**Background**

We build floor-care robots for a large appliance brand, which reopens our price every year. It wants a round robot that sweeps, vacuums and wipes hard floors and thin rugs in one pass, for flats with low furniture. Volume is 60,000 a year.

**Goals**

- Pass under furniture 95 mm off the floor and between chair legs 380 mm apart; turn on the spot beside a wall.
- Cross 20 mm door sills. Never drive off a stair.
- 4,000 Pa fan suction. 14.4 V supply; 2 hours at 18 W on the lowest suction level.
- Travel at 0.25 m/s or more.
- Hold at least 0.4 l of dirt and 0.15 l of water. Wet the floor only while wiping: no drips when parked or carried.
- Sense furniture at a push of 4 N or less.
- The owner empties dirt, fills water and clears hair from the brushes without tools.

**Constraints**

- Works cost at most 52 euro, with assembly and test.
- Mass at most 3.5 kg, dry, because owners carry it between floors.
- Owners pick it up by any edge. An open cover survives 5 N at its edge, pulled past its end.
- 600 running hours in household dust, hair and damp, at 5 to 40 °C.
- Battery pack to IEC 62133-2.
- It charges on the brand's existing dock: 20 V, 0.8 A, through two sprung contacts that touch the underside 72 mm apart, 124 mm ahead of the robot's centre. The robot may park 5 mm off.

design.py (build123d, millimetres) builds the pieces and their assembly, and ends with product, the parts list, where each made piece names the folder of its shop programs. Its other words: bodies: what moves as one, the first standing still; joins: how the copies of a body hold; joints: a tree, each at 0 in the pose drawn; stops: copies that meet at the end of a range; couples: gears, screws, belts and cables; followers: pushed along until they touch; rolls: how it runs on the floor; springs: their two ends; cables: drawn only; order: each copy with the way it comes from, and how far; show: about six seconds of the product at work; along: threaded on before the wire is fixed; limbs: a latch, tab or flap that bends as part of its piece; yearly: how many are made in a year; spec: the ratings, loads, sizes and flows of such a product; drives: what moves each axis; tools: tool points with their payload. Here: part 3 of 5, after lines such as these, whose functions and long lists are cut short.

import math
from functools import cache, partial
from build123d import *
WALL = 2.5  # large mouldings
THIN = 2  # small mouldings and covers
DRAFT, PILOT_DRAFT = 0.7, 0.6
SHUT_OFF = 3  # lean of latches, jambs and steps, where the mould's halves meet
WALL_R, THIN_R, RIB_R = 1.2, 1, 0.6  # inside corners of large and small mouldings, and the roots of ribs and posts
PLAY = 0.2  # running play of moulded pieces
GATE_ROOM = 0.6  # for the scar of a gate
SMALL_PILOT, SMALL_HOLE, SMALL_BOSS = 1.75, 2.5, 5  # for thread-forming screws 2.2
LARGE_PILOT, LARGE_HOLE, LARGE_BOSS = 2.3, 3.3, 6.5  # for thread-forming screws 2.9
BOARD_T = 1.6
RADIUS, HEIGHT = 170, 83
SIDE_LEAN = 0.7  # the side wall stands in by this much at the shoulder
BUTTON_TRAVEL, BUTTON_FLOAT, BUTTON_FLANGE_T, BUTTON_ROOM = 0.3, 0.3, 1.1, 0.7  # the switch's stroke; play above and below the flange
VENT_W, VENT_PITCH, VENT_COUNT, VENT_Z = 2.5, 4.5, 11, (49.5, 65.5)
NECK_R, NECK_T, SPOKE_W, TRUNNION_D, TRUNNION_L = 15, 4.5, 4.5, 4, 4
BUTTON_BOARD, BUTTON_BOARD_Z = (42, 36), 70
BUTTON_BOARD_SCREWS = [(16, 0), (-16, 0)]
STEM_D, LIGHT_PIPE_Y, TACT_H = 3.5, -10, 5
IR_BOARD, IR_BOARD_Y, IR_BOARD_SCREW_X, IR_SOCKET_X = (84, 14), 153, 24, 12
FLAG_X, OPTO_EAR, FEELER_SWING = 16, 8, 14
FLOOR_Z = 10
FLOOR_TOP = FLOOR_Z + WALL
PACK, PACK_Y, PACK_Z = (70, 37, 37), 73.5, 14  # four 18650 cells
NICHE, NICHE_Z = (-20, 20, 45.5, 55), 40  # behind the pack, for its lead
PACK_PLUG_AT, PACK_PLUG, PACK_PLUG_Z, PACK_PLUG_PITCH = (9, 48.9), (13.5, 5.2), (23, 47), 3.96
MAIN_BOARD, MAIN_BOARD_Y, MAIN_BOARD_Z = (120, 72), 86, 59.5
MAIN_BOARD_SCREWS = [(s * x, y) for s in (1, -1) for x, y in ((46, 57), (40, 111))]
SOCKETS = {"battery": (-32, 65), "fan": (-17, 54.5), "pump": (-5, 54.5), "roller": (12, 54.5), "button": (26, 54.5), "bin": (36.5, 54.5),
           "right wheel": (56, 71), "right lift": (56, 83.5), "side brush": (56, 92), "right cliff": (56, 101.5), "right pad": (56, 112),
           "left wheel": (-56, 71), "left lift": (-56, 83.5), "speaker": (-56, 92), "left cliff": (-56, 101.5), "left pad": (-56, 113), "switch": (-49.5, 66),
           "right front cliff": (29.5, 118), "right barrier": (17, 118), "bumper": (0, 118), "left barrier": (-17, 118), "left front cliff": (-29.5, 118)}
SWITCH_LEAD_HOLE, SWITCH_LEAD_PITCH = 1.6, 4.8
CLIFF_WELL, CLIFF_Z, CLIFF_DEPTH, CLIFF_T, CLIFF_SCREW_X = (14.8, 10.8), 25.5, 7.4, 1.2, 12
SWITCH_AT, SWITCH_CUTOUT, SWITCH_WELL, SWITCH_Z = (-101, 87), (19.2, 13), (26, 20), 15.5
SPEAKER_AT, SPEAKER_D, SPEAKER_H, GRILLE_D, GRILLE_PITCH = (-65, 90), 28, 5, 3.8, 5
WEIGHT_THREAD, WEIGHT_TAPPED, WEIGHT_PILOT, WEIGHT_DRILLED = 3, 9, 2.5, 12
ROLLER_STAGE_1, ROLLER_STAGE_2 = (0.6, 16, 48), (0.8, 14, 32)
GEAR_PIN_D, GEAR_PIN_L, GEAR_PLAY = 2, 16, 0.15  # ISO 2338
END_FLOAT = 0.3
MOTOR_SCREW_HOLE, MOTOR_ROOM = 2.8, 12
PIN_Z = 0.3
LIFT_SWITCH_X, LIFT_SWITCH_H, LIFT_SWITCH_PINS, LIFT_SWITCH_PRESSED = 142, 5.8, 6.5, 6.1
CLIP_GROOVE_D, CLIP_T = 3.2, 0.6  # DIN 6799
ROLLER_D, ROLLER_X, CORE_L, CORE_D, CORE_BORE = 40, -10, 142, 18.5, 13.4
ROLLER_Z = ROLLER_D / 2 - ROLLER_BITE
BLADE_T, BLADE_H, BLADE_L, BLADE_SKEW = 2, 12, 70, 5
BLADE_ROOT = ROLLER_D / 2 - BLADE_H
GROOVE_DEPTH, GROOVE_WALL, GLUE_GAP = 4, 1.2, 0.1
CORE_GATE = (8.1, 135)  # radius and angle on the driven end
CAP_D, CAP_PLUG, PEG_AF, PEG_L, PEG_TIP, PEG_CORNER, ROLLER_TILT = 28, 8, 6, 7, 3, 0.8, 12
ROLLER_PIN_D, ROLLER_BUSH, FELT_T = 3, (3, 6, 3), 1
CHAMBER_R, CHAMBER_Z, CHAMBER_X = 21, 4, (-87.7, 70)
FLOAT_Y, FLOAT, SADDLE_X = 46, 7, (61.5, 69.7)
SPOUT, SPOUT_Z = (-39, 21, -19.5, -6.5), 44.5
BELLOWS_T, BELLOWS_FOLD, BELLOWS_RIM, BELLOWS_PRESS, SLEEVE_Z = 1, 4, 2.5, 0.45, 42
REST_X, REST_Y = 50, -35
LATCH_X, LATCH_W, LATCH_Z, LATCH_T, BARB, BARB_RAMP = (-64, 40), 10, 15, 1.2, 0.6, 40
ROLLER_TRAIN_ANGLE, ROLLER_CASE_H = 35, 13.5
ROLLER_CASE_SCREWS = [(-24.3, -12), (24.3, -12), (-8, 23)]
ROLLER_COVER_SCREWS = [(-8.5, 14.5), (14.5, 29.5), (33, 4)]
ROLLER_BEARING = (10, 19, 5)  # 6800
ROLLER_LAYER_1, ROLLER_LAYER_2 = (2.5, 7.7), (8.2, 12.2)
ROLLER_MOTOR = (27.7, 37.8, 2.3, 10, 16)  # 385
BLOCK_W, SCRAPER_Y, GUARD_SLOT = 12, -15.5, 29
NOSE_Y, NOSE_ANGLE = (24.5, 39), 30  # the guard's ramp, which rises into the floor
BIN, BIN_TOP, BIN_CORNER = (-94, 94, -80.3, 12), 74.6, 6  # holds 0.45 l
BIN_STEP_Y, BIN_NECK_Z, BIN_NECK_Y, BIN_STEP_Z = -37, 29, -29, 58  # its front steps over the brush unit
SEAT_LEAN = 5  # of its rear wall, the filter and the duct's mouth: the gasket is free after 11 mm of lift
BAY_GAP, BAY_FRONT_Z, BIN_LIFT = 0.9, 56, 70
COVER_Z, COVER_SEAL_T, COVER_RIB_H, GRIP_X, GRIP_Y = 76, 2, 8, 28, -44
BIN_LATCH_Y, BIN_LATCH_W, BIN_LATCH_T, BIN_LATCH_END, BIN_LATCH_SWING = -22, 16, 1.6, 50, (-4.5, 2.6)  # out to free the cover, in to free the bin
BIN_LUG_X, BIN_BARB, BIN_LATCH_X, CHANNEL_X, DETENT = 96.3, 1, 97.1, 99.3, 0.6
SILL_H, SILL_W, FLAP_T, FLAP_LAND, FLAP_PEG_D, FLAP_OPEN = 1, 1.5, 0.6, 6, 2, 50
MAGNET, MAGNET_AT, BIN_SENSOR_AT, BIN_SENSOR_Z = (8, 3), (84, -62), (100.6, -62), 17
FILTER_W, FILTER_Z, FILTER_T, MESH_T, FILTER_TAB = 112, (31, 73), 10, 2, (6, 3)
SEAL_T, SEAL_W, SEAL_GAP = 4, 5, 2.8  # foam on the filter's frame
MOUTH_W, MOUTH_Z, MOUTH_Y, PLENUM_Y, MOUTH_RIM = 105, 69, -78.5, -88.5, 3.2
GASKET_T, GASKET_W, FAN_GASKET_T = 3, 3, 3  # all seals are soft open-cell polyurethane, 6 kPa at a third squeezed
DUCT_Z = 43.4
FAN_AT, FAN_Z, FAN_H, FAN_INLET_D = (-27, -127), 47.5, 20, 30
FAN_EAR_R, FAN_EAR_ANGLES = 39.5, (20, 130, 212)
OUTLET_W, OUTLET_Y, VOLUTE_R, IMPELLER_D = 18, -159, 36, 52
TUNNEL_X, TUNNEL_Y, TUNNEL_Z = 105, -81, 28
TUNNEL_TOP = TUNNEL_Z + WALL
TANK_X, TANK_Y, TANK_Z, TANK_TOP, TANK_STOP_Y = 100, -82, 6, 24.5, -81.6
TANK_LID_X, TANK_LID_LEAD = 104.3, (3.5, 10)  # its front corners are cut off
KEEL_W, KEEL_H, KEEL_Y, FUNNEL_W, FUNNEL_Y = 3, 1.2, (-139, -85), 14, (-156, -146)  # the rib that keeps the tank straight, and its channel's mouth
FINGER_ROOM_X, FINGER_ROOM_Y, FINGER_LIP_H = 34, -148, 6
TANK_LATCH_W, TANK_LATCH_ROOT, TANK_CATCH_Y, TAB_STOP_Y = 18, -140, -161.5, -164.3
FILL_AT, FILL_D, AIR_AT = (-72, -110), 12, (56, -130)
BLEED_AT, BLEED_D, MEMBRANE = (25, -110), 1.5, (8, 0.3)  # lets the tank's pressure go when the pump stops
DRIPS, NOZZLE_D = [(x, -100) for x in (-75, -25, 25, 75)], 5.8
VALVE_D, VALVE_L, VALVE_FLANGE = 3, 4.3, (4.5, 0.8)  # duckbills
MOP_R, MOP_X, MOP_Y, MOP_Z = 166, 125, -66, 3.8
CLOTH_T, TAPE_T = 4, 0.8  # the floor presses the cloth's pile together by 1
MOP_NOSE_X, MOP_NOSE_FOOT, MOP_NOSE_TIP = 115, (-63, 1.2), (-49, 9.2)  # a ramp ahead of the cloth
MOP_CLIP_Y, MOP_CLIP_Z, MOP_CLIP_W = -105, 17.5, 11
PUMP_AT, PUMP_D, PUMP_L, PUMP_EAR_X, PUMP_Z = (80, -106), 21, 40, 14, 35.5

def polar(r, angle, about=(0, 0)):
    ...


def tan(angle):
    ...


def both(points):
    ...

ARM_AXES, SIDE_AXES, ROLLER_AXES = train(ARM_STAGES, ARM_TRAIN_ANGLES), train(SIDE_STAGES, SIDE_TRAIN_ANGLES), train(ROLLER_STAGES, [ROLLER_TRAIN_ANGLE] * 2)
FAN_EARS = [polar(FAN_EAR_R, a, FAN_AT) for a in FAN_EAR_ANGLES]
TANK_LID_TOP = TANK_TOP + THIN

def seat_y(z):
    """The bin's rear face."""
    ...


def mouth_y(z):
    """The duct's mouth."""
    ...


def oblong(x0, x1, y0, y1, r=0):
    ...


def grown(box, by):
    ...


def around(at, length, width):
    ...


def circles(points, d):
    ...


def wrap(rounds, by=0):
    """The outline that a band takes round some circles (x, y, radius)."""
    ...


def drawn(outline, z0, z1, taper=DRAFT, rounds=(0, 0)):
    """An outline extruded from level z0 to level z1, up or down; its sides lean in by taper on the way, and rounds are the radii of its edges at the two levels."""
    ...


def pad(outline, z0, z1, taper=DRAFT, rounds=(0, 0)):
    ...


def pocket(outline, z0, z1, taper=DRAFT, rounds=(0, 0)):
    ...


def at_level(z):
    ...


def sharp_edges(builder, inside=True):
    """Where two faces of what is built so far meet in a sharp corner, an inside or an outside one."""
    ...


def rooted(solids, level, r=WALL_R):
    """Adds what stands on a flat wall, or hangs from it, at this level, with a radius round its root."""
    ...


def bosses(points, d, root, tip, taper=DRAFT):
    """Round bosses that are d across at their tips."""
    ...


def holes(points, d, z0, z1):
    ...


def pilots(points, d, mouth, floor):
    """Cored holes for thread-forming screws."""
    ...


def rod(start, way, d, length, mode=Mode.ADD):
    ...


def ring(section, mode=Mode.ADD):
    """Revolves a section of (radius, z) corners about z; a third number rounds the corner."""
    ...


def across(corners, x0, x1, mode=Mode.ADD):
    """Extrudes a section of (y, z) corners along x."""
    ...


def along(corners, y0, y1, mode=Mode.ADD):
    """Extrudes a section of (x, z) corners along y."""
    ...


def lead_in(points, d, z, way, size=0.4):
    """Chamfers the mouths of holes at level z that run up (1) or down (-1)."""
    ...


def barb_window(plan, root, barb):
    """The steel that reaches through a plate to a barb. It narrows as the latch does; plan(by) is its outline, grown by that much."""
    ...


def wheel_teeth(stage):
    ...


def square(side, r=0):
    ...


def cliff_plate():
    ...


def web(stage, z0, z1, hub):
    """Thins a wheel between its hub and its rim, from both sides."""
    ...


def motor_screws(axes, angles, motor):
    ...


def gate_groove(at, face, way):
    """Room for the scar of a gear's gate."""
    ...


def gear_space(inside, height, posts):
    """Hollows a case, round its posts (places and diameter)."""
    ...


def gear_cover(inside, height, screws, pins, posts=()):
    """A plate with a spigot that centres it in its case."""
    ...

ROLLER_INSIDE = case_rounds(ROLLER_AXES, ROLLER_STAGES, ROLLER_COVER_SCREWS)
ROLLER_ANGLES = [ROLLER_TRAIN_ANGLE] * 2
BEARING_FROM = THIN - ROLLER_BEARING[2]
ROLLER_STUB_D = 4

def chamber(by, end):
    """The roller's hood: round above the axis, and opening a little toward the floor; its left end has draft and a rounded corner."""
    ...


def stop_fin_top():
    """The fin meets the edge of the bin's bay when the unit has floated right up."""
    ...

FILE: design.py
def block_section(by):
    return wrap([(0, 0, BLOCK_W / 2 + by), (0, -RADIUS, BLOCK_W / 2 + by + RADIUS * math.sin(math.radians(SHUT_OFF)))])


def make_brush_housing():
    left, right = CHAMBER_X
    outer, arm = CHAMBER_R + THIN, (-SADDLE_X[1] - 0.2 - WALL, -SADDLE_X[1] - 0.2)
    with BuildPart() as housing:
        add(chamber(THIN, left))
        pad(oblong(*grown(SPOUT, THIN + 0.7), 5.7), SLEEVE_Z, ROLLER_Z, -DRAFT)  # shoulder for the bellows
        pad(oblong(*grown(SPOUT, THIN), 5), SPOUT_Z, SLEEVE_Z, 0)
        pad(oblong(-1, 1, BIN[3] - 5, BIN[3] + 2), ROLLER_Z + CHAMBER_R - 6, stop_fin_top())
        for y, z in ROLLER_CASE_SCREWS:  # bosses for the gear case
            root = (y * 0.85, CHAMBER_Z + 2.8) if z < 0 else (y, ROLLER_Z + z - 4)
            with BuildSketch(Plane.YZ.offset(right - 8)):
                add(wrap([(y, ROLLER_Z + z, 2.6), (*root, 2.8)]))
            extrude(amount=8)
        for x in LATCH_X:  # lugs that the guard's latches catch
            pad(oblong(*around((x, 0), LATCH_W, 2 * outer + 2.4)), LATCH_Z, CHAMBER_Z, -DRAFT)
        for s in (1, -1):  # feet that rest on the chassis
            pad(oblong(s * REST_X - 4, s * REST_X + 4, REST_Y, 0), FLOOR_TOP, FLOOR_TOP + WALL, 0)
            pad(oblong(s * REST_X - 0.8, s * REST_X + 0.8, REST_Y + 4, 0), FLOOR_TOP + WALL, FLOOR_TOP + WALL + 3, 0)
        with BuildSketch(Plane.YZ.offset(arm[0])):  # pivot arm
            add(wrap([(FLOAT_Y, ROLLER_Z, 2.6), (CHAMBER_R - 4, ROLLER_Z, 3)]))
        extrude(amount=WALL)
        rod((arm[1], FLOAT_Y, ROLLER_Z), (1, 0, 0), TRUNNION_D, SADDLE_X[1] - SADDLE_X[0])
        add(chamber(0, left + THIN), mode=Mode.SUBTRACT)
        pocket(oblong(*SPOUT, 3), SPOUT_Z, ROLLER_Z, -DRAFT)
        with BuildSketch(Plane.YZ.offset(left)):  # slot for the bearing block
            with Locations((0, ROLLER_Z)):
                add(block_section(0.1))
        extrude(amount=THIN + 1, mode=Mode.SUBTRACT)
        for y, z in ROLLER_CASE_SCREWS:
            add(Solid.make_cone(SMALL_PILOT / 2, SMALL_PILOT / 2 - 0.08, 7, Plane((right, y, ROLLER_Z + z), z_dir=(-1, 0, 0))), mode=Mode.SUBTRACT)
    return housing.part


def make_roller_gear_case():
    """Closes the hood on the right, and carries the motor, the bearing and the second trunnion."""
    with BuildPart() as case:
        with BuildSketch(mode=Mode.PRIVATE) as plate:
            add(wrap([(0, 0, CHAMBER_R + THIN), *[(*at, 3) for at in ROLLER_CASE_SCREWS]]))
            add(oblong(-RADIUS, RADIUS, CHAMBER_Z - ROLLER_Z, RADIUS), mode=Mode.INTERSECT)
            add(wrap([(*ROLLER_AXES[-1], MOTOR_ROOM), (FLOAT_Y, 0, 3.5)]))
            add(wrap(ROLLER_INSIDE, THIN + 0.3))
        pad(plate.sketch, 0, THIN, 0)
        pad(wrap(ROLLER_INSIDE, THIN), ROLLER_CASE_H, THIN, -DRAFT)
        gear_space(ROLLER_INSIDE, ROLLER_CASE_H, [(ROLLER_COVER_SCREWS, SMALL_BOSS - 0.4)])
        pilots(ROLLER_COVER_SCREWS, SMALL_PILOT, ROLLER_CASE_H, THIN)
        holes([ROLLER_AXES[-1]], ROLLER_MOTOR[3] + 0.1, 0, THIN)
        holes(motor_screws(ROLLER_AXES, ROLLER_ANGLES, ROLLER_MOTOR), MOTOR_SCREW_HOLE, 0, THIN)
        holes(ROLLER_CASE_SCREWS, SMALL_HOLE, 0, THIN)
        pad(circles([ROLLER_AXES[1]], GEAR_PIN_D + 1.8), 0, PIN_Z - 1.2, 0)
        holes([ROLLER_AXES[1]], GEAR_PIN_D + 0.05, PIN_Z, THIN)
        lead_in([ROLLER_AXES[1]], GEAR_PIN_D + 0.05, THIN, -1, 0.3)
        gate_groove(ROLLER_AXES[1], THIN, -1)
        bosses([(0, 0)], ROLLER_BEARING[1] + 2 * THIN, 0, BEARING_FROM - 1)  # seat for the 6800
        holes([(0, 0)], ROLLER_BEARING[1] - 0.04, BEARING_FROM, THIN)
        lead_in([(0, 0)], ROLLER_BEARING[1], THIN, -1, 0.3)
        holes([(0, 0)], ROLLER_BEARING[1] - 2.5, BEARING_FROM - 1, THIN)
        pad(circles([(FLOAT_Y, 0)], TRUNNION_D), 0, SADDLE_X[0] - CHAMBER_X[1])
    return case.part


def make_roller_gear_cover():
    with BuildPart() as cover:
        gear_cover(ROLLER_INSIDE, ROLLER_CASE_H, ROLLER_COVER_SCREWS, [ROLLER_AXES[1]])
        pad(circles([(0, 0)], ROLLER_STUB_D + 3.5), ROLLER_CASE_H + THIN, ROLLER_CASE_H + 2 * THIN, 0)
        holes([(0, 0)], ROLLER_STUB_D + PLAY, ROLLER_CASE_H, ROLLER_CASE_H + THIN + PLAY)
        holes([(0, 0)], 2.6, ROLLER_CASE_H, ROLLER_CASE_H + THIN + 0.8)  # room for the scar of the gear's gate
    return cover.part


def make_roller_gear():
    """Its hub runs in the bearing and has the square socket for the roller."""
    with BuildPart() as gear:
        pad(wheel_teeth(ROLLER_STAGE_2), *ROLLER_LAYER_1, 0)
        web(ROLLER_STAGE_2, *ROLLER_LAYER_1, ROLLER_BEARING[0] + 2)
        pad(circles([(0, 0)], ROLLER_BEARING[0] + 1.8), ROLLER_LAYER_1[0], THIN, 0)
        pad(circles([(0, 0)], ROLLER_BEARING[0] + 0.04), THIN, BEARING_FROM - 1, 0)
        bosses([(0, 0)], ROLLER_STUB_D - 0.05, ROLLER_LAYER_1[1], ROLLER_CASE_H + THIN)
        floor = ROLLER_X + CORE_L / 2 + THIN + PEG_L + PEG_TIP + END_FLOAT - CHAMBER_X[1]
        pocket(square(PEG_AF + 0.5, PEG_CORNER), BEARING_FROM - 1, floor)
        pocket(circles([(0, 0)], 2.2), floor, ROLLER_LAYER_1[1] - 2)
    return gear.part


def blade_places():
    """Four rows round the core, each a shallow V of two strips; x runs along a strip and y outward."""
    return [[Rot(0, 0, row) * Pos(BLADE_ROOT, 0, s * (CORE_L / 4)) * Rot(-s * BLADE_SKEW, 0, 0) * Plane((0, 0, 0), x_dir=(0, 0, 1), z_dir=(0, 1, 0)).location for s in (1, -1)]
            for row in range(0, 360, 90)]


def blade_row(width):
    """A strip that follows a row's V past both ends of the core, seen from outside the row."""
    out = CORE_L / 4 * tan(BLADE_SKEW)
    line = [(3 * out, -CORE_L), (-out, 0), (3 * out, CORE_L)]
    with BuildSketch() as outline:
        Polygon(*[(y + width / 2, z) for y, z in line], *[(y - width / 2, z) for y, z in line[::-1]], align=None)
    return outline.sketch


def cap_keys(by=0, length=CORE_D):
    return oblong(*around((0, 0), length, 2.6 + 2 * by)).rotate(Axis.Z, 45)


def make_roller_core():
    """A tube with four rails; the strips are glued into their grooves."""
    rows, top = [Rot(0, 0, row) * Plane.YZ.location for row in range(0, 360, 90)], BLADE_ROOT + GROOVE_DEPTH
    with BuildPart() as core:
        pad(circles([(0, 0)], CORE_D), -CORE_L / 2, CORE_L / 2, 0)
        add([solid.moved(row) for row in rows for solid in drawn(blade_row(BLADE_T + GLUE_GAP + 2 * GROOVE_WALL + 0.3), CORE_BORE / 2, top)])
        add(drawn(circles([(0, 0)], ROLLER_D), -CORE_L / 2, CORE_L / 2, 0), mode=Mode.INTERSECT)
        add([solid.moved(row) for row in rows for solid in drawn(blade_row(BLADE_T + GLUE_GAP), BLADE_ROOT, top, -1)], mode=Mode.SUBTRACT)
        for s in (1, -1):
            pocket(circles([(0, 0)], CORE_BORE), s * CORE_L / 2, s * THIN / 2, 0.6, rounds=(0, THIN_R))
            pocket(cap_keys(0.05), s * CORE_L / 2, s * (CORE_L / 2 - 2.2), 0)
    return core.part


def make_roller_blade():
    with BuildPart() as blade:
        pad(oblong(-BLADE_L / 2, BLADE_L / 2, 0, BLADE_H, 0.5), -BLADE_T / 2, BLADE_T / 2, 0)
    return blade.part


def roller_cap():
    """Flange, plug and keys; z = 0 is the core's end."""
    pad(circles([(0, 0)], CAP_D), 0, THIN, 0)
    pad(circles([(0, 0)], CORE_BORE - 0.05), 0, -CAP_PLUG, 0.6)
    pad(cap_keys(length=CORE_D - 0.5), 0, -2, 0)
    pocket(circles([(0, 0)], CORE_BORE - 3.2), -CAP_PLUG, 0)


def make_roller_drive_cap():
    """Its peg ends in a pyramid, so that the roller tilts out from below."""
    with BuildPart() as cap:
        roller_cap()
        sections = ((THIN, PEG_AF + 0.1), (THIN + PEG_L, PEG_AF - 0.1), (THIN + PEG_L + PEG_TIP, PEG_AF - 0.1 - 2 * PEG_TIP * tan(ROLLER_TILT)))
        add(Solid.make_loft([square(side, PEG_CORNER).face().outer_wire().moved(Pos(0, 0, z)) for z, side in sections], ruled=True))
        pocket(circles([(0, 0)], 2.6), 0, PEG_L)
        holes([polar(CORE_GATE[0], CORE_GATE[1] + turn) for turn in (0, 180)], 2.6, 0, GATE_ROOM)
    return cap.part


def make_roller_idle_cap():
    with BuildPart() as cap:
        roller_cap()
        bosses([(0, 0)], ROLLER_PIN_D + 3.4, 0, -CAP_PLUG + 1)
        holes([(0, 0)], ROLLER_PIN_D - 0.05, THIN, -CAP_PLUG + 3)
    return cap.part


def make_felt_washer():
    with BuildPart() as washer:
        pad(circles([(0, 0)], 22), 0, FELT_T, 0)
        holes([(0, 0)], 11, 0, FELT_T)
    return washer.part


def make_bearing_block():
    """Slides into the hood's end wall, where the guard traps it; z = 0 is the inner face of that wall."""
    with BuildPart() as block:
        pad(circles([(0, 0)], CAP_D - 4), 0, 1.3, 0)
        with BuildSketch(mode=Mode.PRIVATE) as plug:
            add(block_section(0))
            add(oblong(-BLOCK_W, BLOCK_W, CHAMBER_Z - ROLLER_Z + 0.1, BLOCK_W), mode=Mode.INTERSECT)
        pad(plug.sketch, 0, -2.7, 0)
        holes([(0, 0)], ROLLER_BUSH[1] - 0.08, 1.3 - ROLLER_BUSH[2], 1.3)  # the sintered bush stands against a lip
        holes([(0, 0)], ROLLER_PIN_D + 0.8, -2.7, 1.3)
        pocket(oblong(-BLOCK_W / 2 + 1.8, BLOCK_W / 2 - 1.8, CHAMBER_Z - ROLLER_Z + 2, -5, 1), -2.7, -1, 0)
    return block.part


LATCH_Y = CHAMBER_R + THIN + 1.4
NOSE_TIP = (NOSE_Y[1], CHAMBER_Z - THIN + (NOSE_Y[1] - NOSE_Y[0]) * tan(NOSE_ANGLE))


def latch_window(x, side, by=0):
    return oblong(x - LATCH_W / 2 + 1 - by, x + LATCH_W / 2 - 1 + by, side * (LATCH_Y - 1.8 - by), side * (LATCH_Y + 0.14))


def latch_windows():
    return [barb_window(partial(latch_window, x, s), CHAMBER_Z, LATCH_Z + BARB * tan(BARB_RAMP) + 0.05) for x in LATCH_X for s in (1, -1)]


def make_brush_guard():
    """Its barbs are ramped both ways: it pulls off by hand, with 16 N at one end."""
    left, right = CHAMBER_X
    low, half, tip = CHAMBER_Z - THIN, LATCH_Y + 4, LATCH_Z + BARB * tan(BARB_RAMP) + 0.05
    with BuildPart() as guard:
        across([(-half, CHAMBER_Z), (-half, low + 1.2), (-half + 2, low), (NOSE_Y[0], low), NOSE_TIP, polar(1.6, 90 + NOSE_ANGLE, NOSE_TIP), (NOSE_Y[0] + 0.3, CHAMBER_Z)], left - 0.5, right - PLAY)
        pocket(oblong(*around((ROLLER_X, 0), CORE_L + 2 * THIN + 1, GUARD_SLOT), 3), low, CHAMBER_Z, 0)
        for s in (1, -1):
            pad(oblong(left + THIN + 0.3, right - 0.3, s * (CHAMBER_R - 1.1), s * (CHAMBER_R + 0.1)), CHAMBER_Z, CHAMBER_Z + 1.5, 0)  # lips inside the hood
            for x in LATCH_X:
                with BuildPart():
                    across([(s * y, z) for y, z in ((LATCH_Y + 0.14, CHAMBER_Z), (LATCH_Y + LATCH_T + 0.2, CHAMBER_Z), (LATCH_Y + LATCH_T, LATCH_Z + 3), (LATCH_Y + 0.2, LATCH_Z + 3),
                                                    (LATCH_Y - BARB - PLAY, tip + 0.4), (LATCH_Y - BARB - PLAY, tip), (LATCH_Y, tip - (BARB + PLAY) * tan(BARB_RAMP)))], x - LATCH_W, x + LATCH_W)
                    add(drawn(oblong(x - LATCH_W / 2 + 1, x + LATCH_W / 2 - 1, -half, half), CHAMBER_Z, LATCH_Z + 4, SHUT_OFF), mode=Mode.INTERSECT)
        for x in LATCH_X:
            for s in (1, -1):
                pocket(latch_window(x, s, PLAY), low, CHAMBER_Z, 0)
    return guard.part


def make_scraper():
    """A soft lip, moulded onto the guard behind the roller."""
    under = CHAMBER_Z - THIN
    with BuildPart() as scraper:
        across([(SCRAPER_Y + y, under + z) for y, z in ((0, 0), (-6, 0), (-5.8, -1), (-2.4, -1), (-1.4, -1.9), (-0.3, -1.9))], ROLLER_X - CORE_L / 2, ROLLER_X + CORE_L / 2)
    return scraper.part


def bellows_skin(by):
    """A sleeve that is stretched over the spout, two folds and a neck, as a loft of the spout's outline."""
    top = BIN_STEP_Z + BELLOWS_PRESS
    folds = [(SLEEVE_Z, -0.2), (SPOUT_Z, -0.2), *[(SPOUT_Z + (top - BELLOWS_RIM - SPOUT_Z) * k / 4, BELLOWS_FOLD * (k % 2)) for k in range(1, 5)], (top, 0)]
    return Solid.make_loft([oblong(*grown(SPOUT, THIN + out + by), 5 + out + by).face().outer_wire().moved(Pos(0, 0, z)) for z, out in folds], ruled=True)


def make_bellows():
    with BuildPart() as bellows:
        add(bellows_skin(BELLOWS_T))
        pad(oblong(*grown(SPOUT, THIN + BELLOWS_FOLD), 5 + BELLOWS_FOLD), BIN_STEP_Z + BELLOWS_PRESS, BIN_STEP_Z + BELLOWS_PRESS - BELLOWS_RIM, 0)  # rim that presses on the bin
        add(bellows_skin(0), mode=Mode.SUBTRACT)
    return bellows.part


# Bin and air path

def bin_body(by, mode=Mode.ADD):
    """The stepped tub, with all its corners rounded; by moves its faces inward."""
    low = FLOOR_TOP + 1 + by
    with BuildPart(mode=Mode.PRIVATE) as tub:
        pad(oblong(BIN[0] + by, BIN[1] - by, BIN[2] - 1, BIN[3] - by), BIN_TOP, low)
        across([(seat_y(low) + by, low), (BIN[2] + by, BIN_TOP), (-RADIUS, BIN_TOP), (-RADIUS, low)], -RADIUS, RADIUS, Mode.SUBTRACT)
        fillet(tub.edges().filter_by(lambda edge: abs(edge.tangent_at(0).Z) > 0.9), BIN_CORNER - by)
        for y, z in ((BIN_STEP_Y, BIN_NECK_Z), (BIN_NECK_Y, BIN_STEP_Z)):
            pocket(oblong(-RADIUS, RADIUS, y - by, RADIUS), z + by, FLOOR_Z, -DRAFT)
        fillet(sharp_edges(tub), WALL_R + by)
        below_rim = sharp_edges(tub, inside=False).filter_by(lambda edge: not at_level(BIN_TOP)(edge))
        fillet(below_rim, WALL_R if by else THIN)
    add(tub.part, mode=mode)


def filter_window():
    """Its upper edge is bevelled outside, and slides onto the gasket."""
    low, high, lead = FILTER_Z[0] + SEAL_W - 0.5, MOUTH_Z - 3, MOUTH_Z - 0.5
    with BuildPart() as window:
        across([(-RADIUS, low), (seat_y(low) + WALL + 0.3, low), (seat_y(high) + WALL + 0.3, high), (seat_y(high) + WALL / 2, high), (seat_y(lead), lead), (-RADIUS, lead)],
               SEAL_W - 0.5 - FILTER_W / 2, FILTER_W / 2 - SEAL_W + 0.5)
    return window.part

def latch_plan(side, x0, x1, by=0):
    return oblong(side * x0, side * x1, BIN_LATCH_Y - BIN_LATCH_W / 2 - by, BIN_LATCH_Y + BIN_LATCH_W / 2 + by)


def cover_window(side, by=0):
    """Over each barb the cover is open, outside the seal."""
    return latch_plan(side, BIN[1] + 0.25 - by, BIN_LATCH_X + 0.2, by)


def cover_windows():
    return [barb_window(partial(cover_window, s), COVER_Z, BIN_STEP_Z - 0.1) for s in (1, -1)]


FILTER_H = FILTER_Z[1] - FILTER_Z[0]
FILTER_Y = seat_y(FILTER_Z[0]) + WALL + SEAL_GAP
FILTER_TOP = FILTER_Z[0] + FILTER_H * math.cos(math.radians(SEAT_LEAN)) + FILTER_T * math.sin(math.radians(SEAT_LEAN))
MESH_Y = FILTER_Y + FILTER_T / math.cos(math.radians(SEAT_LEAN))
INLET, SILL_Z = grown(SPOUT, -0.5), BIN_STEP_Z + WALL + SILL_H
FLAP_PEGS = [(x, INLET[3] + SILL_W + FLAP_LAND / 2) for x in (INLET[0] + 8, INLET[1] - 8)]


def mesh_front(z):
    return MESH_Y + MESH_T + 0.05 - (z - FILTER_Z[0]) * tan(SEAT_LEAN)


def flap_outline():
    x0, x1, y0, y1 = grown(INLET, SILL_W)
    return oblong(x0, x1, y0, y1 + FLAP_LAND, 3)


def make_dust_bin():
    half, front, floor = FILTER_W / 2 + 0.1, mesh_front(FILTER_Z[0]), FLOOR_TOP + 1 + WALL
    with BuildPart() as dust_bin:
        bin_body(0)
        bin_body(WALL, Mode.SUBTRACT)
        pad(flap_outline(), BIN_STEP_Z + WALL, SILL_Z, 0)  # seat for the flap
        pad(circles(FLAP_PEGS, FLAP_PEG_D), SILL_Z, SILL_Z + 1.5, 0)
        pocket(oblong(*INLET, 2.5), BIN_STEP_Z, SILL_Z, -DRAFT)
        with BuildPart():  # guides and ribs for filter and mesh; only the right guide is low enough for the filter's tab
            for s, top in ((1, FILTER_Z[1] - FILTER_TAB[1] - 1), (-1, FILTER_Z[1])):
                pad(oblong(s * (half - 2.5), s * (half + WALL), BIN[2], front + WALL), floor, top, 0.6)
            pocket(oblong(-half, half, BIN[2] - 1, front), FILTER_Z[0], BIN_TOP, -0.6)
            pocket(oblong(-half + 0.2, half - 0.2, BIN[2] - 1, front - 0.2), floor, FILTER_Z[0], -0.6)
            for x in (-48, -16, 16, 48):
                with BuildPart():
                    across([(BIN[2], floor), (front + 3.2, floor), (front + 3, FILTER_Z[0] + 4), (front + 1.5, FILTER_Z[0] + 4), (front, FILTER_Z[0] + 1.5), (front, FILTER_Z[0]), (BIN[2], FILTER_Z[0])], x - 2, x + 2)
                    add(drawn(oblong(x - 1, x + 1, -RADIUS, 0), floor, BIN_TOP), mode=Mode.INTERSECT)
            bin_body(1, Mode.INTERSECT)
        fillet(sharp_edges(dust_bin).filter_by(at_level(floor)), RIB_R)
        add(filter_window(), mode=Mode.SUBTRACT)
        for s in (1, -1):  # lugs for the cover's latches
            along([(s * x, BIN_STEP_Z + z) for x, z in ((BIN[1] - 1, 0), (BIN_LUG_X, 0), (BIN_LUG_X, 1), (BIN[1] - 1, 4.5))], BIN_LATCH_Y - BIN_LATCH_W / 2 + 2, BIN_LATCH_Y + BIN_LATCH_W / 2 - 2)
        pad(circles([MAGNET_AT], MAGNET[0] + 3), floor, floor + MAGNET[1] - 0.5, 0)  # the magnet lies outside the dirt
        holes([MAGNET_AT], MAGNET[0] + GLUE_GAP, floor - WALL, floor - WALL + MAGNET[1])
    return dust_bin.part


def make_inlet_flap():
    """The air lifts it with 0.2 kPa; it falls shut when the fan stops."""
    with BuildPart() as flap:
        pad(flap_outline(), 0, FLAP_T, 0)
        holes(FLAP_PEGS, FLAP_PEG_D, 0, FLAP_T)
    return flap.part


def make_bin_cover():
    """The bin's door; two finger wells make a grip. A finger hooks behind a latch's tail and frees it with 4 N.
    The latches' backs click under the bay's wall, and hold the bin in with about 9 N."""
    inner, outer, tip, barb = BIN_LATCH_X, BIN_LATCH_X + BIN_LATCH_T, BIN_LUG_X - BIN_BARB, BIN_STEP_Z - 0.1
    crest, low, wells = CHANNEL_X + DETENT, COVER_Z - COVER_RIB_H, both([(GRIP_X, GRIP_Y)])
    click = BAY_FRONT_Z - 0.05 - DETENT
    with BuildPart() as cover:
        pad(oblong(*BIN, BIN_CORNER), COVER_Z, COVER_Z + THIN, 0)
        with BuildPart():  # a lip inside the rim and a rib stiffen it against the seal
            pad(oblong(*grown(BIN, -WALL - 0.2), BIN_CORNER - WALL), COVER_Z, low)
            for y0, y1 in ((BIN[2] + WALL + 1.6, GRIP_Y - 0.7), (GRIP_Y + 0.7, BIN[3] - WALL - 1.6)):
                pocket(oblong(BIN[0] + WALL + 1.6, BIN[1] - WALL - 1.6, y0, y1, 2), COVER_Z, low, -DRAFT, rounds=(RIB_R, 0))
            pocket(oblong(-RADIUS, RADIUS, -RADIUS, GRIP_Y - 18), FILTER_TOP + PLAY, low, -DRAFT)
        across([(mesh_front(FILTER_Z[1]) + y, z) for y, z in ((-3.2, COVER_Z), (-3.2, FILTER_TOP + PLAY), (-1.7, FILTER_TOP + PLAY), (-1.7, FILTER_Z[1] + PLAY), (-0.5, FILTER_Z[1] + PLAY), (-0.5, COVER_Z))],
               3 - FILTER_W / 2, FILTER_W / 2 - 3)  # holds filter and mesh down
        for at in (-45, 0, 45):  # wedges that press the filter onto its seal
            across([(mesh_front(z) + y, z) for y, z in ((0, COVER_Z), (0, FILTER_Z[1] - 1), (3, FILTER_Z[1] - 7), (4, FILTER_Z[1] - 7), (8, COVER_Z))], at - 0.75, at + 0.75)
        for at in wells:
            rooted(drawn(oblong(*around(at, 20, 26), 7), COVER_Z, COVER_Z - 11, 2, rounds=(0, THIN_R + THIN)), COVER_Z, THIN_R)
            pocket(oblong(*around(at, 20 - 2 * THIN, 26 - 2 * THIN), 7 - THIN), COVER_Z + THIN, COVER_Z - 11 + THIN, 2, rounds=(0, THIN_R))
        fillet([edge for mouth in cover.faces().sort_by(Axis.Z)[-1].inner_wires() for edge in mouth.edges()], THIN_R + THIN)
        for s in (1, -1):
            pad(latch_plan(s, BIN[1] - 1, outer + 0.3, 3), COVER_Z, COVER_Z + THIN, 0)
            with BuildPart():
                along([(s * x, z) for x, z in ((inner + 0.2, COVER_Z), (outer + 0.3, COVER_Z), (outer, click + crest - outer), (crest, click), (crest, click - 0.5), (outer, BIN_LATCH_END + 1.5), (outer - 0.1, BIN_LATCH_END),
                                               (inner + 0.1, BIN_LATCH_END), (inner, barb - 3), (tip, barb - 0.6), (tip, barb), (inner, barb))], BIN_LATCH_Y - BIN_LATCH_W, BIN_LATCH_Y + BIN_LATCH_W)
                add(drawn(latch_plan(s, 0, RADIUS), COVER_Z, BIN_LATCH_END, SHUT_OFF), mode=Mode.INTERSECT)
            pocket(cover_window(s, PLAY), COVER_Z, COVER_Z + THIN, 0)
    return cover.part


def make_cover_seal():
    with BuildPart() as seal:
        pad(oblong(*BIN, BIN_CORNER), 0, COVER_SEAL_T, 0)
        pocket(oblong(*grown(BIN, -WALL), BIN_CORNER - WALL), 0, COVER_SEAL_T, 0)
    return seal.part


PLENUM = (-MOUTH_W / 2, MOUTH_W / 2, PLENUM_Y, 0)


def duct_rounds():
    return [(*FAN_AT, FAN_INLET_D / 2 + 6), *[(*at, LARGE_BOSS / 2 + 0.9) for at in FAN_EARS], *[(*at, 1.5) for at in both([(MOUTH_W / 2 - 2, PLENUM_Y + 2)])]]


def plenum_room():
    return drawn(oblong(*PLENUM, 2), TUNNEL_TOP, MOUTH_Z, rounds=(0, THIN_R))


def make_intake_duct():
    """Stands in a bead of sealant on the roof of the tank's tunnel, which closes it below. Its mouth backs the gasket at the top and sides."""
    with BuildPart() as duct:
        pad(wrap(duct_rounds(), THIN), TUNNEL_TOP, DUCT_Z + THIN, rounds=(0, THIN_R + 0.5))
        pad(oblong(PLENUM[0] - MOUTH_RIM, PLENUM[1] + MOUTH_RIM, PLENUM_Y - THIN, 0, 2 + THIN), TUNNEL_TOP, MOUTH_Z + MOUTH_RIM, rounds=(0, THIN_R + THIN))
        fillet(sharp_edges(duct).filter_by(at_level(DUCT_Z + THIN)), THIN_R)
        pocket(wrap(duct_rounds()), TUNNEL_TOP, DUCT_Z, rounds=(0, THIN_R))
        add(plenum_room(), mode=Mode.SUBTRACT)
        across([(MOUTH_Y, TUNNEL_TOP), (RADIUS, TUNNEL_TOP), (RADIUS, HEIGHT), (mouth_y(HEIGHT), HEIGHT)], -RADIUS, RADIUS, Mode.SUBTRACT)
        holes([FAN_AT], FAN_INLET_D, DUCT_Z, DUCT_Z + THIN)
        pad(circles(FAN_EARS, LARGE_BOSS), DUCT_Z + THIN, FAN_Z, 0)
        with BuildPart():  # sockets for the chassis posts
            pad(circles(FAN_EARS, LARGE_BOSS + 3), DUCT_Z, DUCT_Z - 2.5, 0)
            holes(FAN_EARS, LARGE_BOSS + 0.4, DUCT_Z, DUCT_Z - 2.5)
        holes(FAN_EARS, LARGE_HOLE, DUCT_Z, FAN_Z)
    return duct.part


def make_filter_gasket():
    opening = around((0, 0), MOUTH_W - 0.5, MOUTH_Z - TUNNEL_TOP)
    with BuildPart() as gasket:
        pad(oblong(*grown(opening, GASKET_W), 3), 0, GASKET_T, 0)
        pocket(oblong(*opening, 1), 0, GASKET_T, 0)
    return gasket.part


def make_filter_seal():
    frame = around((0, 0), FILTER_W, FILTER_H - 0.8)
    with BuildPart() as seal:
        pad(oblong(*frame, 1), 0, SEAL_T, 0)
        pocket(oblong(*grown(frame, -SEAL_W), 1), 0, SEAL_T, 0)
    return seal.part


def make_fan_gasket():
    with BuildPart() as gasket:
        pad(circles([(0, 0)], FAN_INLET_D + 12), 0, FAN_GASKET_T, 0)
        holes([(0, 0)], FAN_INLET_D, 0, FAN_GASKET_T)
    return gasket.part


EXHAUST_R = RADIUS - WALL - SIDE_LEAN - 0.1


def make_exhaust_duct():
    """Spreads the air from the fan's outlet over the slots; z points to the rear from the outlet's end."""
    length, room, bend = EXHAUST_R + OUTLET_Y, around((0, 0), VENT_PITCH * VENT_COUNT, FAN_H), 2.4
    with BuildPart() as duct:
        pad(oblong(*grown(around((0, 0), OUTLET_W + 0.4, FAN_H), 1.5), 2.5), -3, bend, -DRAFT)
        pad(oblong(*grown(room, 1.6), 2.6), 0, length, -1, rounds=(bend, 0))
        pocket(oblong(*room, 1), 1.5, length, -1, rounds=(bend - 1.6, 0))
        pocket(oblong(*around((0, 0), OUTLET_W - 2, FAN_H - 1), 0.5), 0, bend, -3)
        pocket(oblong(*around((0, 0), OUTLET_W, FAN_H)), 0, -3, 0)
        rod((0, -FAN_H, OUTLET_Y), (0, 1, 0), 2 * EXHAUST_R, 2 * FAN_H, Mode.INTERSECT)
    return duct.part


# Tank and mop

def tank_outline(by=0):
    """A segment of the robot's circle, with a dry notch for the latch and a finger on each side of it."""
    with BuildSketch() as outline:
        Circle(RADIUS + by)
        add(oblong(-TANK_X - by, TANK_X + by, -RADIUS - 5, TANK_Y + by), mode=Mode.INTERSECT)
        add(oblong(*grown((-TANK_LATCH_W / 2 - 2, TANK_LATCH_W / 2 + 2, -RADIUS - 9, TANK_LATCH_ROOT), -by)), mode=Mode.SUBTRACT)
        add(oblong(*grown((-FINGER_ROOM_X, FINGER_ROOM_X, -RADIUS - 9, FINGER_ROOM_Y), -by)), mode=Mode.SUBTRACT)
        fillet(outline.vertices(), 3.5)
    return outline.sketch


def valve_seats(points, face, end):
    """A duckbill's flange is pressed in flush with the face, and its bill points down."""
    holes(points, VALVE_FLANGE[0] - 0.1, face, face - VALVE_FLANGE[1])
    pocket(circles(points, VALVE_D + PLAY), face - VALVE_FLANGE[1], end, -DRAFT)


def make_water_tank():
    with BuildPart() as tank:
        pad(tank_outline(), TANK_TOP, TANK_Z)
        pocket(tank_outline(-WALL), TANK_TOP, TANK_Z + WALL, rounds=(0, WALL_R))
        for x in (-50, 0, 50):  # baffles, which carry the lid
            rooted(drawn(oblong(x - 0.8, x + 0.8, -124, TANK_Y - 12), TANK_Z + WALL, TANK_TOP), TANK_Z + WALL, RIB_R)
        pad(circles(DRIPS, NOZZLE_D), TANK_Z, MOP_Z, 0)  # nozzles, which also locate the mop plate
        valve_seats(DRIPS, TANK_Z + WALL, MOP_Z)
        for s in (1, -1):  # lugs for the mop plate's clips
            along([(s * x, z) for x, z in ((TANK_X - 1, MOP_CLIP_Z), (TANK_X + 1, MOP_CLIP_Z), (TANK_X + 1, MOP_CLIP_Z - 1), (TANK_X - 1, MOP_CLIP_Z - 4))], MOP_CLIP_Y - 6, MOP_CLIP_Y + 6)
    return tank.part


def make_tank_lid():
    """Welded on. Its edges ride on the rails and its keel steers it. The thumb presses its tongue, the latch."""
    half, (cut_x, cut_y) = TANK_LATCH_W / 2, TANK_LID_LEAD
    with BuildPart() as lid:
        with BuildSketch(mode=Mode.PRIVATE) as outline:
            edge = [(TANK_LID_X, -RADIUS), (TANK_LID_X, TANK_STOP_Y - cut_y), (TANK_LID_X - cut_x, TANK_STOP_Y)]
            Polygon(*edge, *[(-x, y) for x, y in edge[::-1]], align=None)
            Circle(RADIUS, mode=Mode.INTERSECT)
        pad(outline.sketch, TANK_TOP, TANK_LID_TOP, 0)
        across([(TANK_STOP_Y, TANK_LID_TOP - 0.8), (TANK_STOP_Y, TANK_LID_TOP), (TANK_STOP_Y - 2.5, TANK_LID_TOP)], -RADIUS, RADIUS, Mode.SUBTRACT)
        across([(KEEL_Y[0], TANK_LID_TOP), (KEEL_Y[1], TANK_LID_TOP), (KEEL_Y[1] - 4, TANK_LID_TOP + KEEL_H), (KEEL_Y[0], TANK_LID_TOP + KEEL_H)], -KEEL_W / 2, KEEL_W / 2)
        for s in (1, -1):
            pad(wrap([(s * x, -math.sqrt((RADIUS - 1.5) ** 2 - x * x), 1) for x in (half + 4, FINGER_ROOM_X - 3)]), TANK_TOP, TANK_TOP - FINGER_LIP_H)
        pad(tank_outline(-WALL - 0.15), TANK_TOP, TANK_TOP - 1.5, 0)
        pocket(tank_outline(-WALL - 1.35), TANK_TOP, TANK_TOP - 1.5, 0)
        for s in (1, -1):
            pocket(oblong(s * half, s * (half + 1.5), -RADIUS - 1, TANK_LATCH_ROOT), TANK_TOP, TANK_LID_TOP, 0)
        across([(TANK_CATCH_Y, TANK_LID_TOP), (TANK_CATCH_Y, TANK_LID_TOP + 1), (TANK_CATCH_Y + 0.8, TANK_LID_TOP + 1), (TANK_CATCH_Y + 4, TANK_LID_TOP)], -half + 0.5, half - 0.5)
        pad(oblong(-half + 0.5, half - 0.5, -RADIUS + 0.4, -RADIUS + 0.4 + THIN), TANK_TOP, TANK_Z + 5)  # thumb tab
        holes([FILL_AT], FILL_D, TANK_TOP, TANK_LID_TOP)
        holes([BLEED_AT], BLEED_D, TANK_TOP, TANK_LID_TOP)
        valve_seats([AIR_AT], TANK_LID_TOP, TANK_TOP)
    return lid.part


def make_tank_plug():
    r = FILL_D / 2
    with BuildPart() as plug:
        ring([(0, 1), (r + 3, 1, 0.4), (r + 3, 0), (r + 0.3, 0), (r + 0.3, -THIN), (r + 0.7, -THIN - 0.4), (r - 0.5, -THIN - 2), (r - 1.8, -THIN - 2), (r - 1.6, -0.6), (0, -0.6)])
        pad(oblong(r, r + 9, -3, 3, 2), 0, 1, 0)  # pull tab
    return plug.part


def make_air_seal():
    """A grommet in the tunnel's roof: the pump's hose sticks in it, and its lip presses on the tank. z = 0 is the roof's underside."""
    lip = TANK_LID_TOP - TUNNEL_Z - 0.4
    with BuildPart() as seal:
        ring([(1.25, WALL), (1.25, -0.4), (2.6, lip), (3.6, lip), (5, -0.6), (5, 0), (3.55, 0), (3.55, WALL), (4.4, WALL), (3.4, WALL + 4), (1.8, WALL + 4), (1.8, WALL)])
    return seal.part


def mop_outline(by=0):
    with BuildSketch() as outline:
        Circle(MOP_R + by)
        add(oblong(-MOP_X - by, MOP_X + by, -RADIUS - 5, MOP_Y + by), mode=Mode.INTERSECT)
        fillet(outline.vertices(), 10)
    return outline.sketch


MOP_CLIP_X = TANK_X + 1 + PLAY


def clip_window(side, by=0):
    return oblong(side * (MOP_CLIP_X - 2.2 - by), side * (MOP_CLIP_X + 0.14), MOP_CLIP_Y - MOP_CLIP_W / 2 - by, MOP_CLIP_Y + MOP_CLIP_W / 2 + by)


def clip_windows():
    return [barb_window(partial(clip_window, s), MOP_Z + THIN, MOP_CLIP_Z + 0.05) for s in (1, -1)]


def make_mop_plate():
    x, top = MOP_CLIP_X, MOP_Z + THIN
    (y0, z0), (y1, z1) = MOP_NOSE_FOOT, MOP_NOSE_TIP
    with BuildPart() as plate:
        pad(mop_outline(), MOP_Z, top, 0)
        across([(MOP_Y, MOP_Z), (y0 - 1.8, MOP_Z), (y0 - 1.7, z0), (y0, z0), (y1, z1), (y1, z1 + 0.4), (y1 - 3, z1 + 0.4), (y0 + 1, MOP_Z), (y0, MOP_Z), (y0 - 0.2, top), (MOP_Y, top)], -MOP_NOSE_X, MOP_NOSE_X)
        pad(oblong(-TANK_X + 5, TANK_X - 5, -114, -112.5), top, TANK_Z, 0)
        pad(oblong(-4, 4, TAB_STOP_Y, TAB_STOP_Y + 3), TANK_Z + 8, top, -DRAFT)  # stops the thumb tab before its tongue is overbent
        holes(DRIPS, NOZZLE_D + 2 * PLAY, MOP_Z, top)
        for s in (1, -1):
            with BuildPart():
                along([(s * a, z) for a, z in ((x + 0.14, top), (x + LATCH_T + 0.3, top), (x + LATCH_T, MOP_CLIP_Z + 3), (x + 0.2, MOP_CLIP_Z + 3), (x - BARB - PLAY, MOP_CLIP_Z + 0.55),
                                               (x - BARB - PLAY, MOP_CLIP_Z + 0.05), (x, MOP_CLIP_Z + 0.05))], MOP_CLIP_Y - MOP_CLIP_W, MOP_CLIP_Y + MOP_CLIP_W)
                add(drawn(oblong(*around((0, MOP_CLIP_Y), 2 * RADIUS, MOP_CLIP_W)), top, MOP_CLIP_Z + 4, SHUT_OFF), mode=Mode.INTERSECT)
            pocket(clip_window(s, PLAY), MOP_Z, top, 0)
    return plate.part


def make_mop_cloth():
    with BuildPart() as cloth:
        pad(mop_outline(1), 0, CLOTH_T, 0)
    return cloth.part


# Circuit boards, bare

def board(outline, screws, d):
    with BuildPart() as bare:
        pad(outline, 0, BOARD_T, 0)
        holes(screws, d, 0, BOARD_T)
    return bare.part


def make_main_board():
    x, y = SOCKETS["switch"]
    with BuildPart() as bare:
        add(board(oblong(*around((0, 0), *MAIN_BOARD), 3), [(x, y - MAIN_BOARD_Y) for x, y in MAIN_BOARD_SCREWS], 3.2))
        holes([(x, y - MAIN_BOARD_Y + s * SWITCH_LEAD_PITCH / 2) for s in (1, -1)], SWITCH_LEAD_HOLE, 0, BOARD_T)
    return bare.part


def make_button_board():
    return board(oblong(*around((0, 0), *BUTTON_BOARD), 3), BUTTON_BOARD_SCREWS, SMALL_HOLE)


def make_bumper_board():
    return board(oblong(*around((0, 0), *IR_BOARD), 2), both([(IR_BOARD_SCREW_X, 0)]), SMALL_HOLE)


def make_cliff_board():
    return board(cliff_plate(), [(CLIFF_SCREW_X, 0)], SMALL_HOLE)


# Bought parts, to their catalogue sizes

def pan_screw(d, length, head, high, point, collar=0):
    with BuildPart() as screw:
        tip = 0.3 if point > 1 else d / 2 - point
        washer = [(collar / 2, 0), (collar / 2, 0.6), (head / 2, 0.6)] if collar else [(head / 2, 0)]
        ring([(0, -length), (tip, -length), (d / 2, point - length), (d / 2, 0), *washer, (head / 2, high, 0.42 * high), (0, high)])
        for angle in (0, 90):  # cross recess
            pocket(oblong(*around((0, 0), 0.55 * head, 0.14 * head)).rotate(Axis.Z, angle), high, 0.4 * high, 0)
    return screw.part


def make_small_screw(length=6.5):
    return pan_screw(2.2, length, 4.2, 1.8, 1.8)


def make_washer_screw():
    return pan_screw(2.2, 6.5, 4.2, 2, 1.8, collar=8)


def make_large_screw(length=9.5):
    return pan_screw(2.9, length, 5.5, 2.4, 2.3)


def make_weight_screw():
    return pan_screw(WEIGHT_THREAD, 10, 5.6, 2.4, 0.3)


def make_motor_screw():
    return pan_screw(2.5, 5, 5, 2.1, 0.3)


def make_pin(d, length):
    with BuildPart() as pin:
        pad(circles([(0, 0)], d), 0, length, 0)
        chamfer(pin.edges().filter_by(GeomType.CIRCLE), d / 10)
    return pin.part


def make_grooved_pin(d, length):
    """ISO 8741: three grooves over half its length raise ridges that bite into the plastic."""
    with BuildPart() as pin:
        add(make_pin(d, length))
        with BuildSketch():
            with PolarLocations(d / 2, 3):
                Rectangle(d / 6, d / 10)
        extrude(amount=length / 2, mode=Mode.SUBTRACT)
    return pin.part


def make_sleeve(bore, outside, width):
    with BuildPart() as sleeve:
        ring([(bore / 2, 0), (outside / 2 - 0.2, 0), (outside / 2, 0.2), (outside / 2, width - 0.2), (outside / 2 - 0.2, width), (bore / 2, width)])
    return sleeve.part


def make_inner_ring(size):
    return make_sleeve(size[0], size[0] + 0.32 * (size[1] - size[0]), size[2])


def make_outer_ring(size):
    return make_sleeve(size[0] + 0.32 * (size[1] - size[0]) + 0.2, size[1], size[2])


def make_e_clip():
    with BuildPart() as clip:
        with BuildSketch():
            Circle(3.5)
            Circle(CLIP_GROOVE_D / 2, mode=Mode.SUBTRACT)
            Polygon((0, -1.3), (4, -1.7), (4, 1.7), (0, 1.3), align=None, mode=Mode.SUBTRACT)
        extrude(amount=CLIP_T)
    return clip.part


def make_motor(size, encoder=False, tabs=2.2):
    """Can, end cap and terminals; the face lies on z = 0 and the shaft points to +z."""
    can, length, shaft, boss, apart = size
    with BuildPart() as motor:
        ring([(shaft / 2 + 0.02, 2), (boss / 2, 2), (boss / 2, 0), (can / 2, 0, 0.9), (can / 2, 3 - length), (can / 2 - 0.5, 3 - length), (can / 2 - 0.5, -length), (shaft / 2 + 0.02, -length)])
        holes(both([(apart / 2, 0)]), 2.5, 0, -3.6)
        if encoder:  # its board, two Hall sensors and the socket
            ring([(2, -length), (can / 2, -length), (can / 2, -length - 1.4), (2, -length - 1.4)])
            for angle in (135, 225):
                pad(oblong(*around(polar(8.3, angle), 2.4, 2.4)), -length - 1.4, -length - 4, 0)
            pad(oblong(7, 11, -5, 5), -length - 1.4, -length - 5, 0)
        else:
            for x in (can / 3, -can / 3):
                pad(oblong(*around((x, 0), 0.4, 2.5)), -length, -length - tabs, 0)
    return motor.part


def make_rotor(size, out, encoder=False):
    _, length, shaft, _, _ = size
    with BuildPart() as rotor:
        pad(circles([(0, 0)], shaft), -length - (4.8 if encoder else 0), out, 0)
        chamfer(rotor.edges().group_by(Axis.Z)[-1], 0.2)
        if encoder:  # magnet disc
            pad(circles([(0, 0)], 12), -length - 2.2, -length - 4.8, 0)
    return rotor.part


def volute(by):
    r = VOLUTE_R + by
    with BuildSketch() as outline:
        with BuildLine():
            spiral = Spline(*[polar(r - 7 * a / 310, a) for a in range(0, 311, 31)], tangents=[(0, 1), polar(1, 40)])
            inner, end = VOLUTE_R - OUTLET_W - by, OUTLET_Y - FAN_AT[1]
            Polyline(spiral @ 1, (inner, (spiral @ 1).Y - 3), (inner, end), (r, end), spiral @ 0)
        make_face()
    return outline.sketch


def make_fan_housing():
    ears = [polar(FAN_EAR_R, a) for a in FAN_EAR_ANGLES]
    with BuildPart() as fan:
        for x, y in ears:
            pad(wrap([(x, y, 3.5), (0.7 * x, 0.7 * y, 4.5)]), 0, THIN, 0)
        pad(volute(0), 0, FAN_H, 0)
        pocket(volute(-1.2), 1.2, FAN_H - 1.2, 0)
        holes([(0, 0)], FAN_INLET_D, 0, 1.2)
        holes(ears, LARGE_HOLE, 0, THIN)
        ring([(0, FAN_H), (19, FAN_H), (19, FAN_H + 3, 1), (8, FAN_H + 3), (8, FAN_H + 6, 1), (0, FAN_H + 6)])  # motor and driver
        pad(oblong(-18, -12, -5.5, 5.5), FAN_H + 3, FAN_H + 6.5, 0)  # socket
        holes([(0, 0)], 3.05, FAN_H - 1.2, FAN_H + 4)
    return fan.part


def make_impeller():
    r, low, high = IMPELLER_D / 2, 2.2, 12
    with BuildPart() as impeller:
        ring([(FAN_INLET_D / 2, low), (r, low + 2), (r, low + 3), (FAN_INLET_D / 2, low + 1)])
        ring([(0, high - 5), (3, high - 5), (8, high), (r, high), (r, high + 1), (11, high + 1), (11, FAN_H - 1.6), (1.5, FAN_H - 1.6), (1.5, FAN_H + 3.8), (0, FAN_H + 3.8)])
        with BuildSketch(mode=Mode.PRIVATE) as vanes:
            with PolarLocations(r - 6.2, 9):
                Rectangle(15, 0.9, rotation=50)
        with BuildPart():
            pad(vanes.sketch, low, high + 0.5, 0)
            ring([(FAN_INLET_D / 2, low + 0.5), (r - 0.1, low + 2.5), (r - 0.1, high + 0.5), (FAN_INLET_D / 2, high + 0.5)], Mode.INTERSECT)
    return impeller.part


def make_pump():
    """Motor and diaphragm head on a foot with two ears; z = 0 is the ears' underside."""
    axis = TUNNEL_TOP + 0.5 + PUMP_D / 2 - PUMP_Z
    with BuildPart() as pump:
        pad(wrap([(x, 0, 3.2) for x in (PUMP_EAR_X, -PUMP_EAR_X)]), 0, THIN, 0)
        holes(both([(PUMP_EAR_X, 0)]), SMALL_HOLE, 0, THIN)
        rod((0, -PUMP_L / 2, axis), (0, 1, 0), PUMP_D, PUMP_L / 2 + 4)
        rod((0, 4, axis), (0, 1, 0), PUMP_D - 4, PUMP_L / 2 - 4)
        rod((0, -PUMP_L / 2, axis), (0, -1, 0), 3, 5)
        pad(oblong(-3, 3, PUMP_L / 2 - 4, PUMP_L / 2 - 1), axis, axis + PUMP_D / 2 + 1, 0)
    return pump.part


def make_battery():
    length, width, _ = PACK
    with BuildPart() as pack:
        with BuildSketch(Plane.YZ.offset(-length / 2)):
            with Locations((0, width / 2)):
                with GridLocations(width / 2, width / 2, 2, 2):
                    Circle(width / 4)
                Rectangle(width - 3, width / 2)
                Rectangle(width / 2, width - 3)
        extrude(amount=length)
        pad(oblong(-length / 2 + 3, length / 2 - 3, -5.5, 5.5), width - 3, width - 0.2, 0)  # protection board, under the sleeve
    return pack.part


def make_battery_connector():
    length, width = PACK_PLUG
    with BuildPart() as connector:
        pad(oblong(*around((0, 0), length - 0.3, width - 0.3)), *PACK_PLUG_Z, 0)
        pad(oblong(*around((0, 0), length + 3, width + 1)), NICHE_Z, NICHE_Z - 1.5, 0)
        for s in (1, -1):  # snap wedges
            along([(s * (length / 2 + out), NICHE_Z + THIN + up) for out, up in ((-0.2, 0.05), (0.5, 0.05), (-0.2, 4))], -1.5, 1.5)
        across([(width / 2 + y, PACK_PLUG_Z[0] + z) for y, z in ((-0.2, 9), (1, 9), (1.4, 1), (0.6, 1), (-0.2, 5))], -2, 2)  # the plug's latch
    return connector.part


def make_lift_switch():
    with BuildPart() as case:
        pad(oblong(-6.4, 6.4, -1.5, 5), 0, LIFT_SWITCH_H, 0)
        holes(both([(LIFT_SWITCH_PINS / 2, 0)]), 2, 0, LIFT_SWITCH_H)
        holes([LEVER_HINGE], 1.3, 1.2, 4.6)
        for x in (-5.08, 0, 5.08):
            pad(oblong(x - 0.25, x + 0.25, -5, -1.5), 2.3, 3.5, 0)
    return case.part


LEVER_HINGE, LEVER_LIFT, LEVER_TRAVEL = (-5.4, 5.3), 12.5, 10.5


def make_lift_switch_lever():
    with BuildPart() as lever:
        pad(circles([LEVER_HINGE], 1.2), 1.3, 4.5, 0)
        pad(oblong(0, 10.8, -0.15, 0.15).moved(Location(LEVER_HINGE, LEVER_LIFT)), 1.3, 4.5, 0)
    return lever.part


def make_light_barrier():
    with BuildPart() as barrier:
        pad(oblong(-6.5, 6.5, -3.2, 3.2), 0, 8, 0)
        pocket(oblong(-2.5, 2.5, -3.2, 3.2), 2.5, 8, 0)
        pad(wrap([(0, -OPTO_EAR, 3), (0, -3, 3)]), 0, THIN, 0)
        holes([(0, -OPTO_EAR)], SMALL_HOLE, 0, THIN)
    return barrier.part


def make_bin_sensor():
    with BuildPart() as sensor:
        pad(oblong(-3, 3, -4, 4), FLOOR_TOP - BIN_SENSOR_Z, THIN, 0)
        pad(wrap([(0, OPTO_EAR, 3), (0, 3, 3)]), 0, THIN, 0)
        holes([(0, OPTO_EAR)], SMALL_HOLE, 0, THIN)
    return sensor.part


def make_magnet():
    with BuildPart() as magnet:
        pad(circles([(0, 0)], MAGNET[0]), 0, MAGNET[1], 0)
    return magnet.part


def make_valve():
    """A duckbill."""
    d, t = VALVE_FLANGE
    with BuildPart() as valve:
        pad(circles([(0, 0)], VALVE_D), 0, -VALVE_L, 0)
        along([(s * x, z) for s in (1, -1) for x, z in ((VALVE_D / 2 + 0.1, 0), (VALVE_D / 2 + 0.1, -1.5), (0.85, -VALVE_L))[::s]], -VALVE_D, VALVE_D, Mode.INTERSECT)
        pad(circles([(0, 0)], d), 0, -t, 0)
        pocket(circles([(0, 0)], VALVE_D - 1), 0, -1.5, 0)
        pocket(oblong(-0.6, 0.6, -1, 1, 0.5), 0, -VALVE_L, 0)
    return valve.part


def make_bleed_membrane():
    """Stuck under the tank's lid, over the bleed."""
    with BuildPart() as membrane:
        pad(circles([(0, 0)], MEMBRANE[0]), 0, -MEMBRANE[1], 0)
    return membrane.part


def make_tact_switch():
    with BuildPart() as switch:
        pad(square(6), 0, 3.5, 0)
        holes([(0, 0)], 3.7, 2.7 - BUTTON_TRAVEL, 3.5)
        for y in (2.25, -2.25):
            pad(oblong(-4.5, 4.5, y - 0.35, y + 0.35), 0, 0.3, 0)
    return switch.part


def make_tact_plunger():
    with BuildPart() as plunger:
        pad(circles([(0, 0)], 3.5), 2.7, TACT_H, 0)
    return plunger.part


def make_main_switch():
    length, width = SWITCH_CUTOUT
    with BuildPart() as housing:
        pad(oblong(*around((0, 0), length + 1.8, width + 2), 1), 0, 1.5, 0)
        pad(oblong(*around((0, 0), length - 0.3, width - 0.3)), 0, -10.5, 0)
        for s in (1, -1):  # snap wedges
            along([(s * (length / 2 - 0.2), -1.1), (s * (length / 2 + 0.55), -2.4), (s * (length / 2 - 0.2), -6.8)], -1.9, 1.9)
        pocket(oblong(*around((0, 0), length - 2.3, width - 1.7)), -4, 1.5, 0)
        rod((0, 0.4 - width / 2, 0.75), (0, 1, 0), 1.3, width - 0.8, Mode.SUBTRACT)
        for x in (0, 7):
            pad(oblong(*around((x, 0), 0.8, 4.8)), -10.5, -17.5, 0)
    return housing.part


def make_rocker():
    r, width = SWITCH_CUTOUT[0] / 2 - 1.3, SWITCH_CUTOUT[1]
    with BuildPart() as rocker:
        rod((0, 1 - width / 2, 0.75), (0, 1, 0), 2 * r, width - 2)
        along([(0, 1.8), (r, 1.8 + r * tan(22)), (r, -0.2), (-r, -2.3), (-r, 1.8)], -width, width, Mode.INTERSECT)
        rod((0, 0.45 - width / 2, 0.75), (0, 1, 0), 1.2, width - 0.9)
    return rocker.part


def make_speaker():
    r = SPEAKER_D / 2
    with BuildPart() as speaker:
        ring([(0, 1.6), (r - 1.5, 0.6), (r - 1.5, 0), (r, 0), (r, 2.2), (7.5, 3), (7.5, SPEAKER_H), (0, SPEAKER_H)])
    return speaker.part


def make_filter():
    """Pleated medium in a frame, standing on z = 0 and facing y. Its pull tab lets it in one way round only."""
    half, pleats = FILTER_W / 2, 22
    folds = [(-half + 1.5 + (FILTER_W - 3) * k / (2 * pleats), 1 + (FILTER_T - 2.8) * (k % 2)) for k in range(2 * pleats + 1)]
    with BuildPart() as cartridge:
        pad(oblong(-half, half, 0, FILTER_T), 0, FILTER_H, 0)
        pocket(oblong(2 - half, half - 2, 0, FILTER_T), 2, FILTER_H - 2, 0)
        pad(oblong(half, half + FILTER_TAB[0], 1, FILTER_T - 1), FILTER_H - FILTER_TAB[1], FILTER_H, 0)
        with BuildSketch():
            Polygon(*folds, *[(x, y + 1.2) for x, y in folds[::-1]], align=None)
        extrude(amount=FILTER_H)
    return cartridge.part
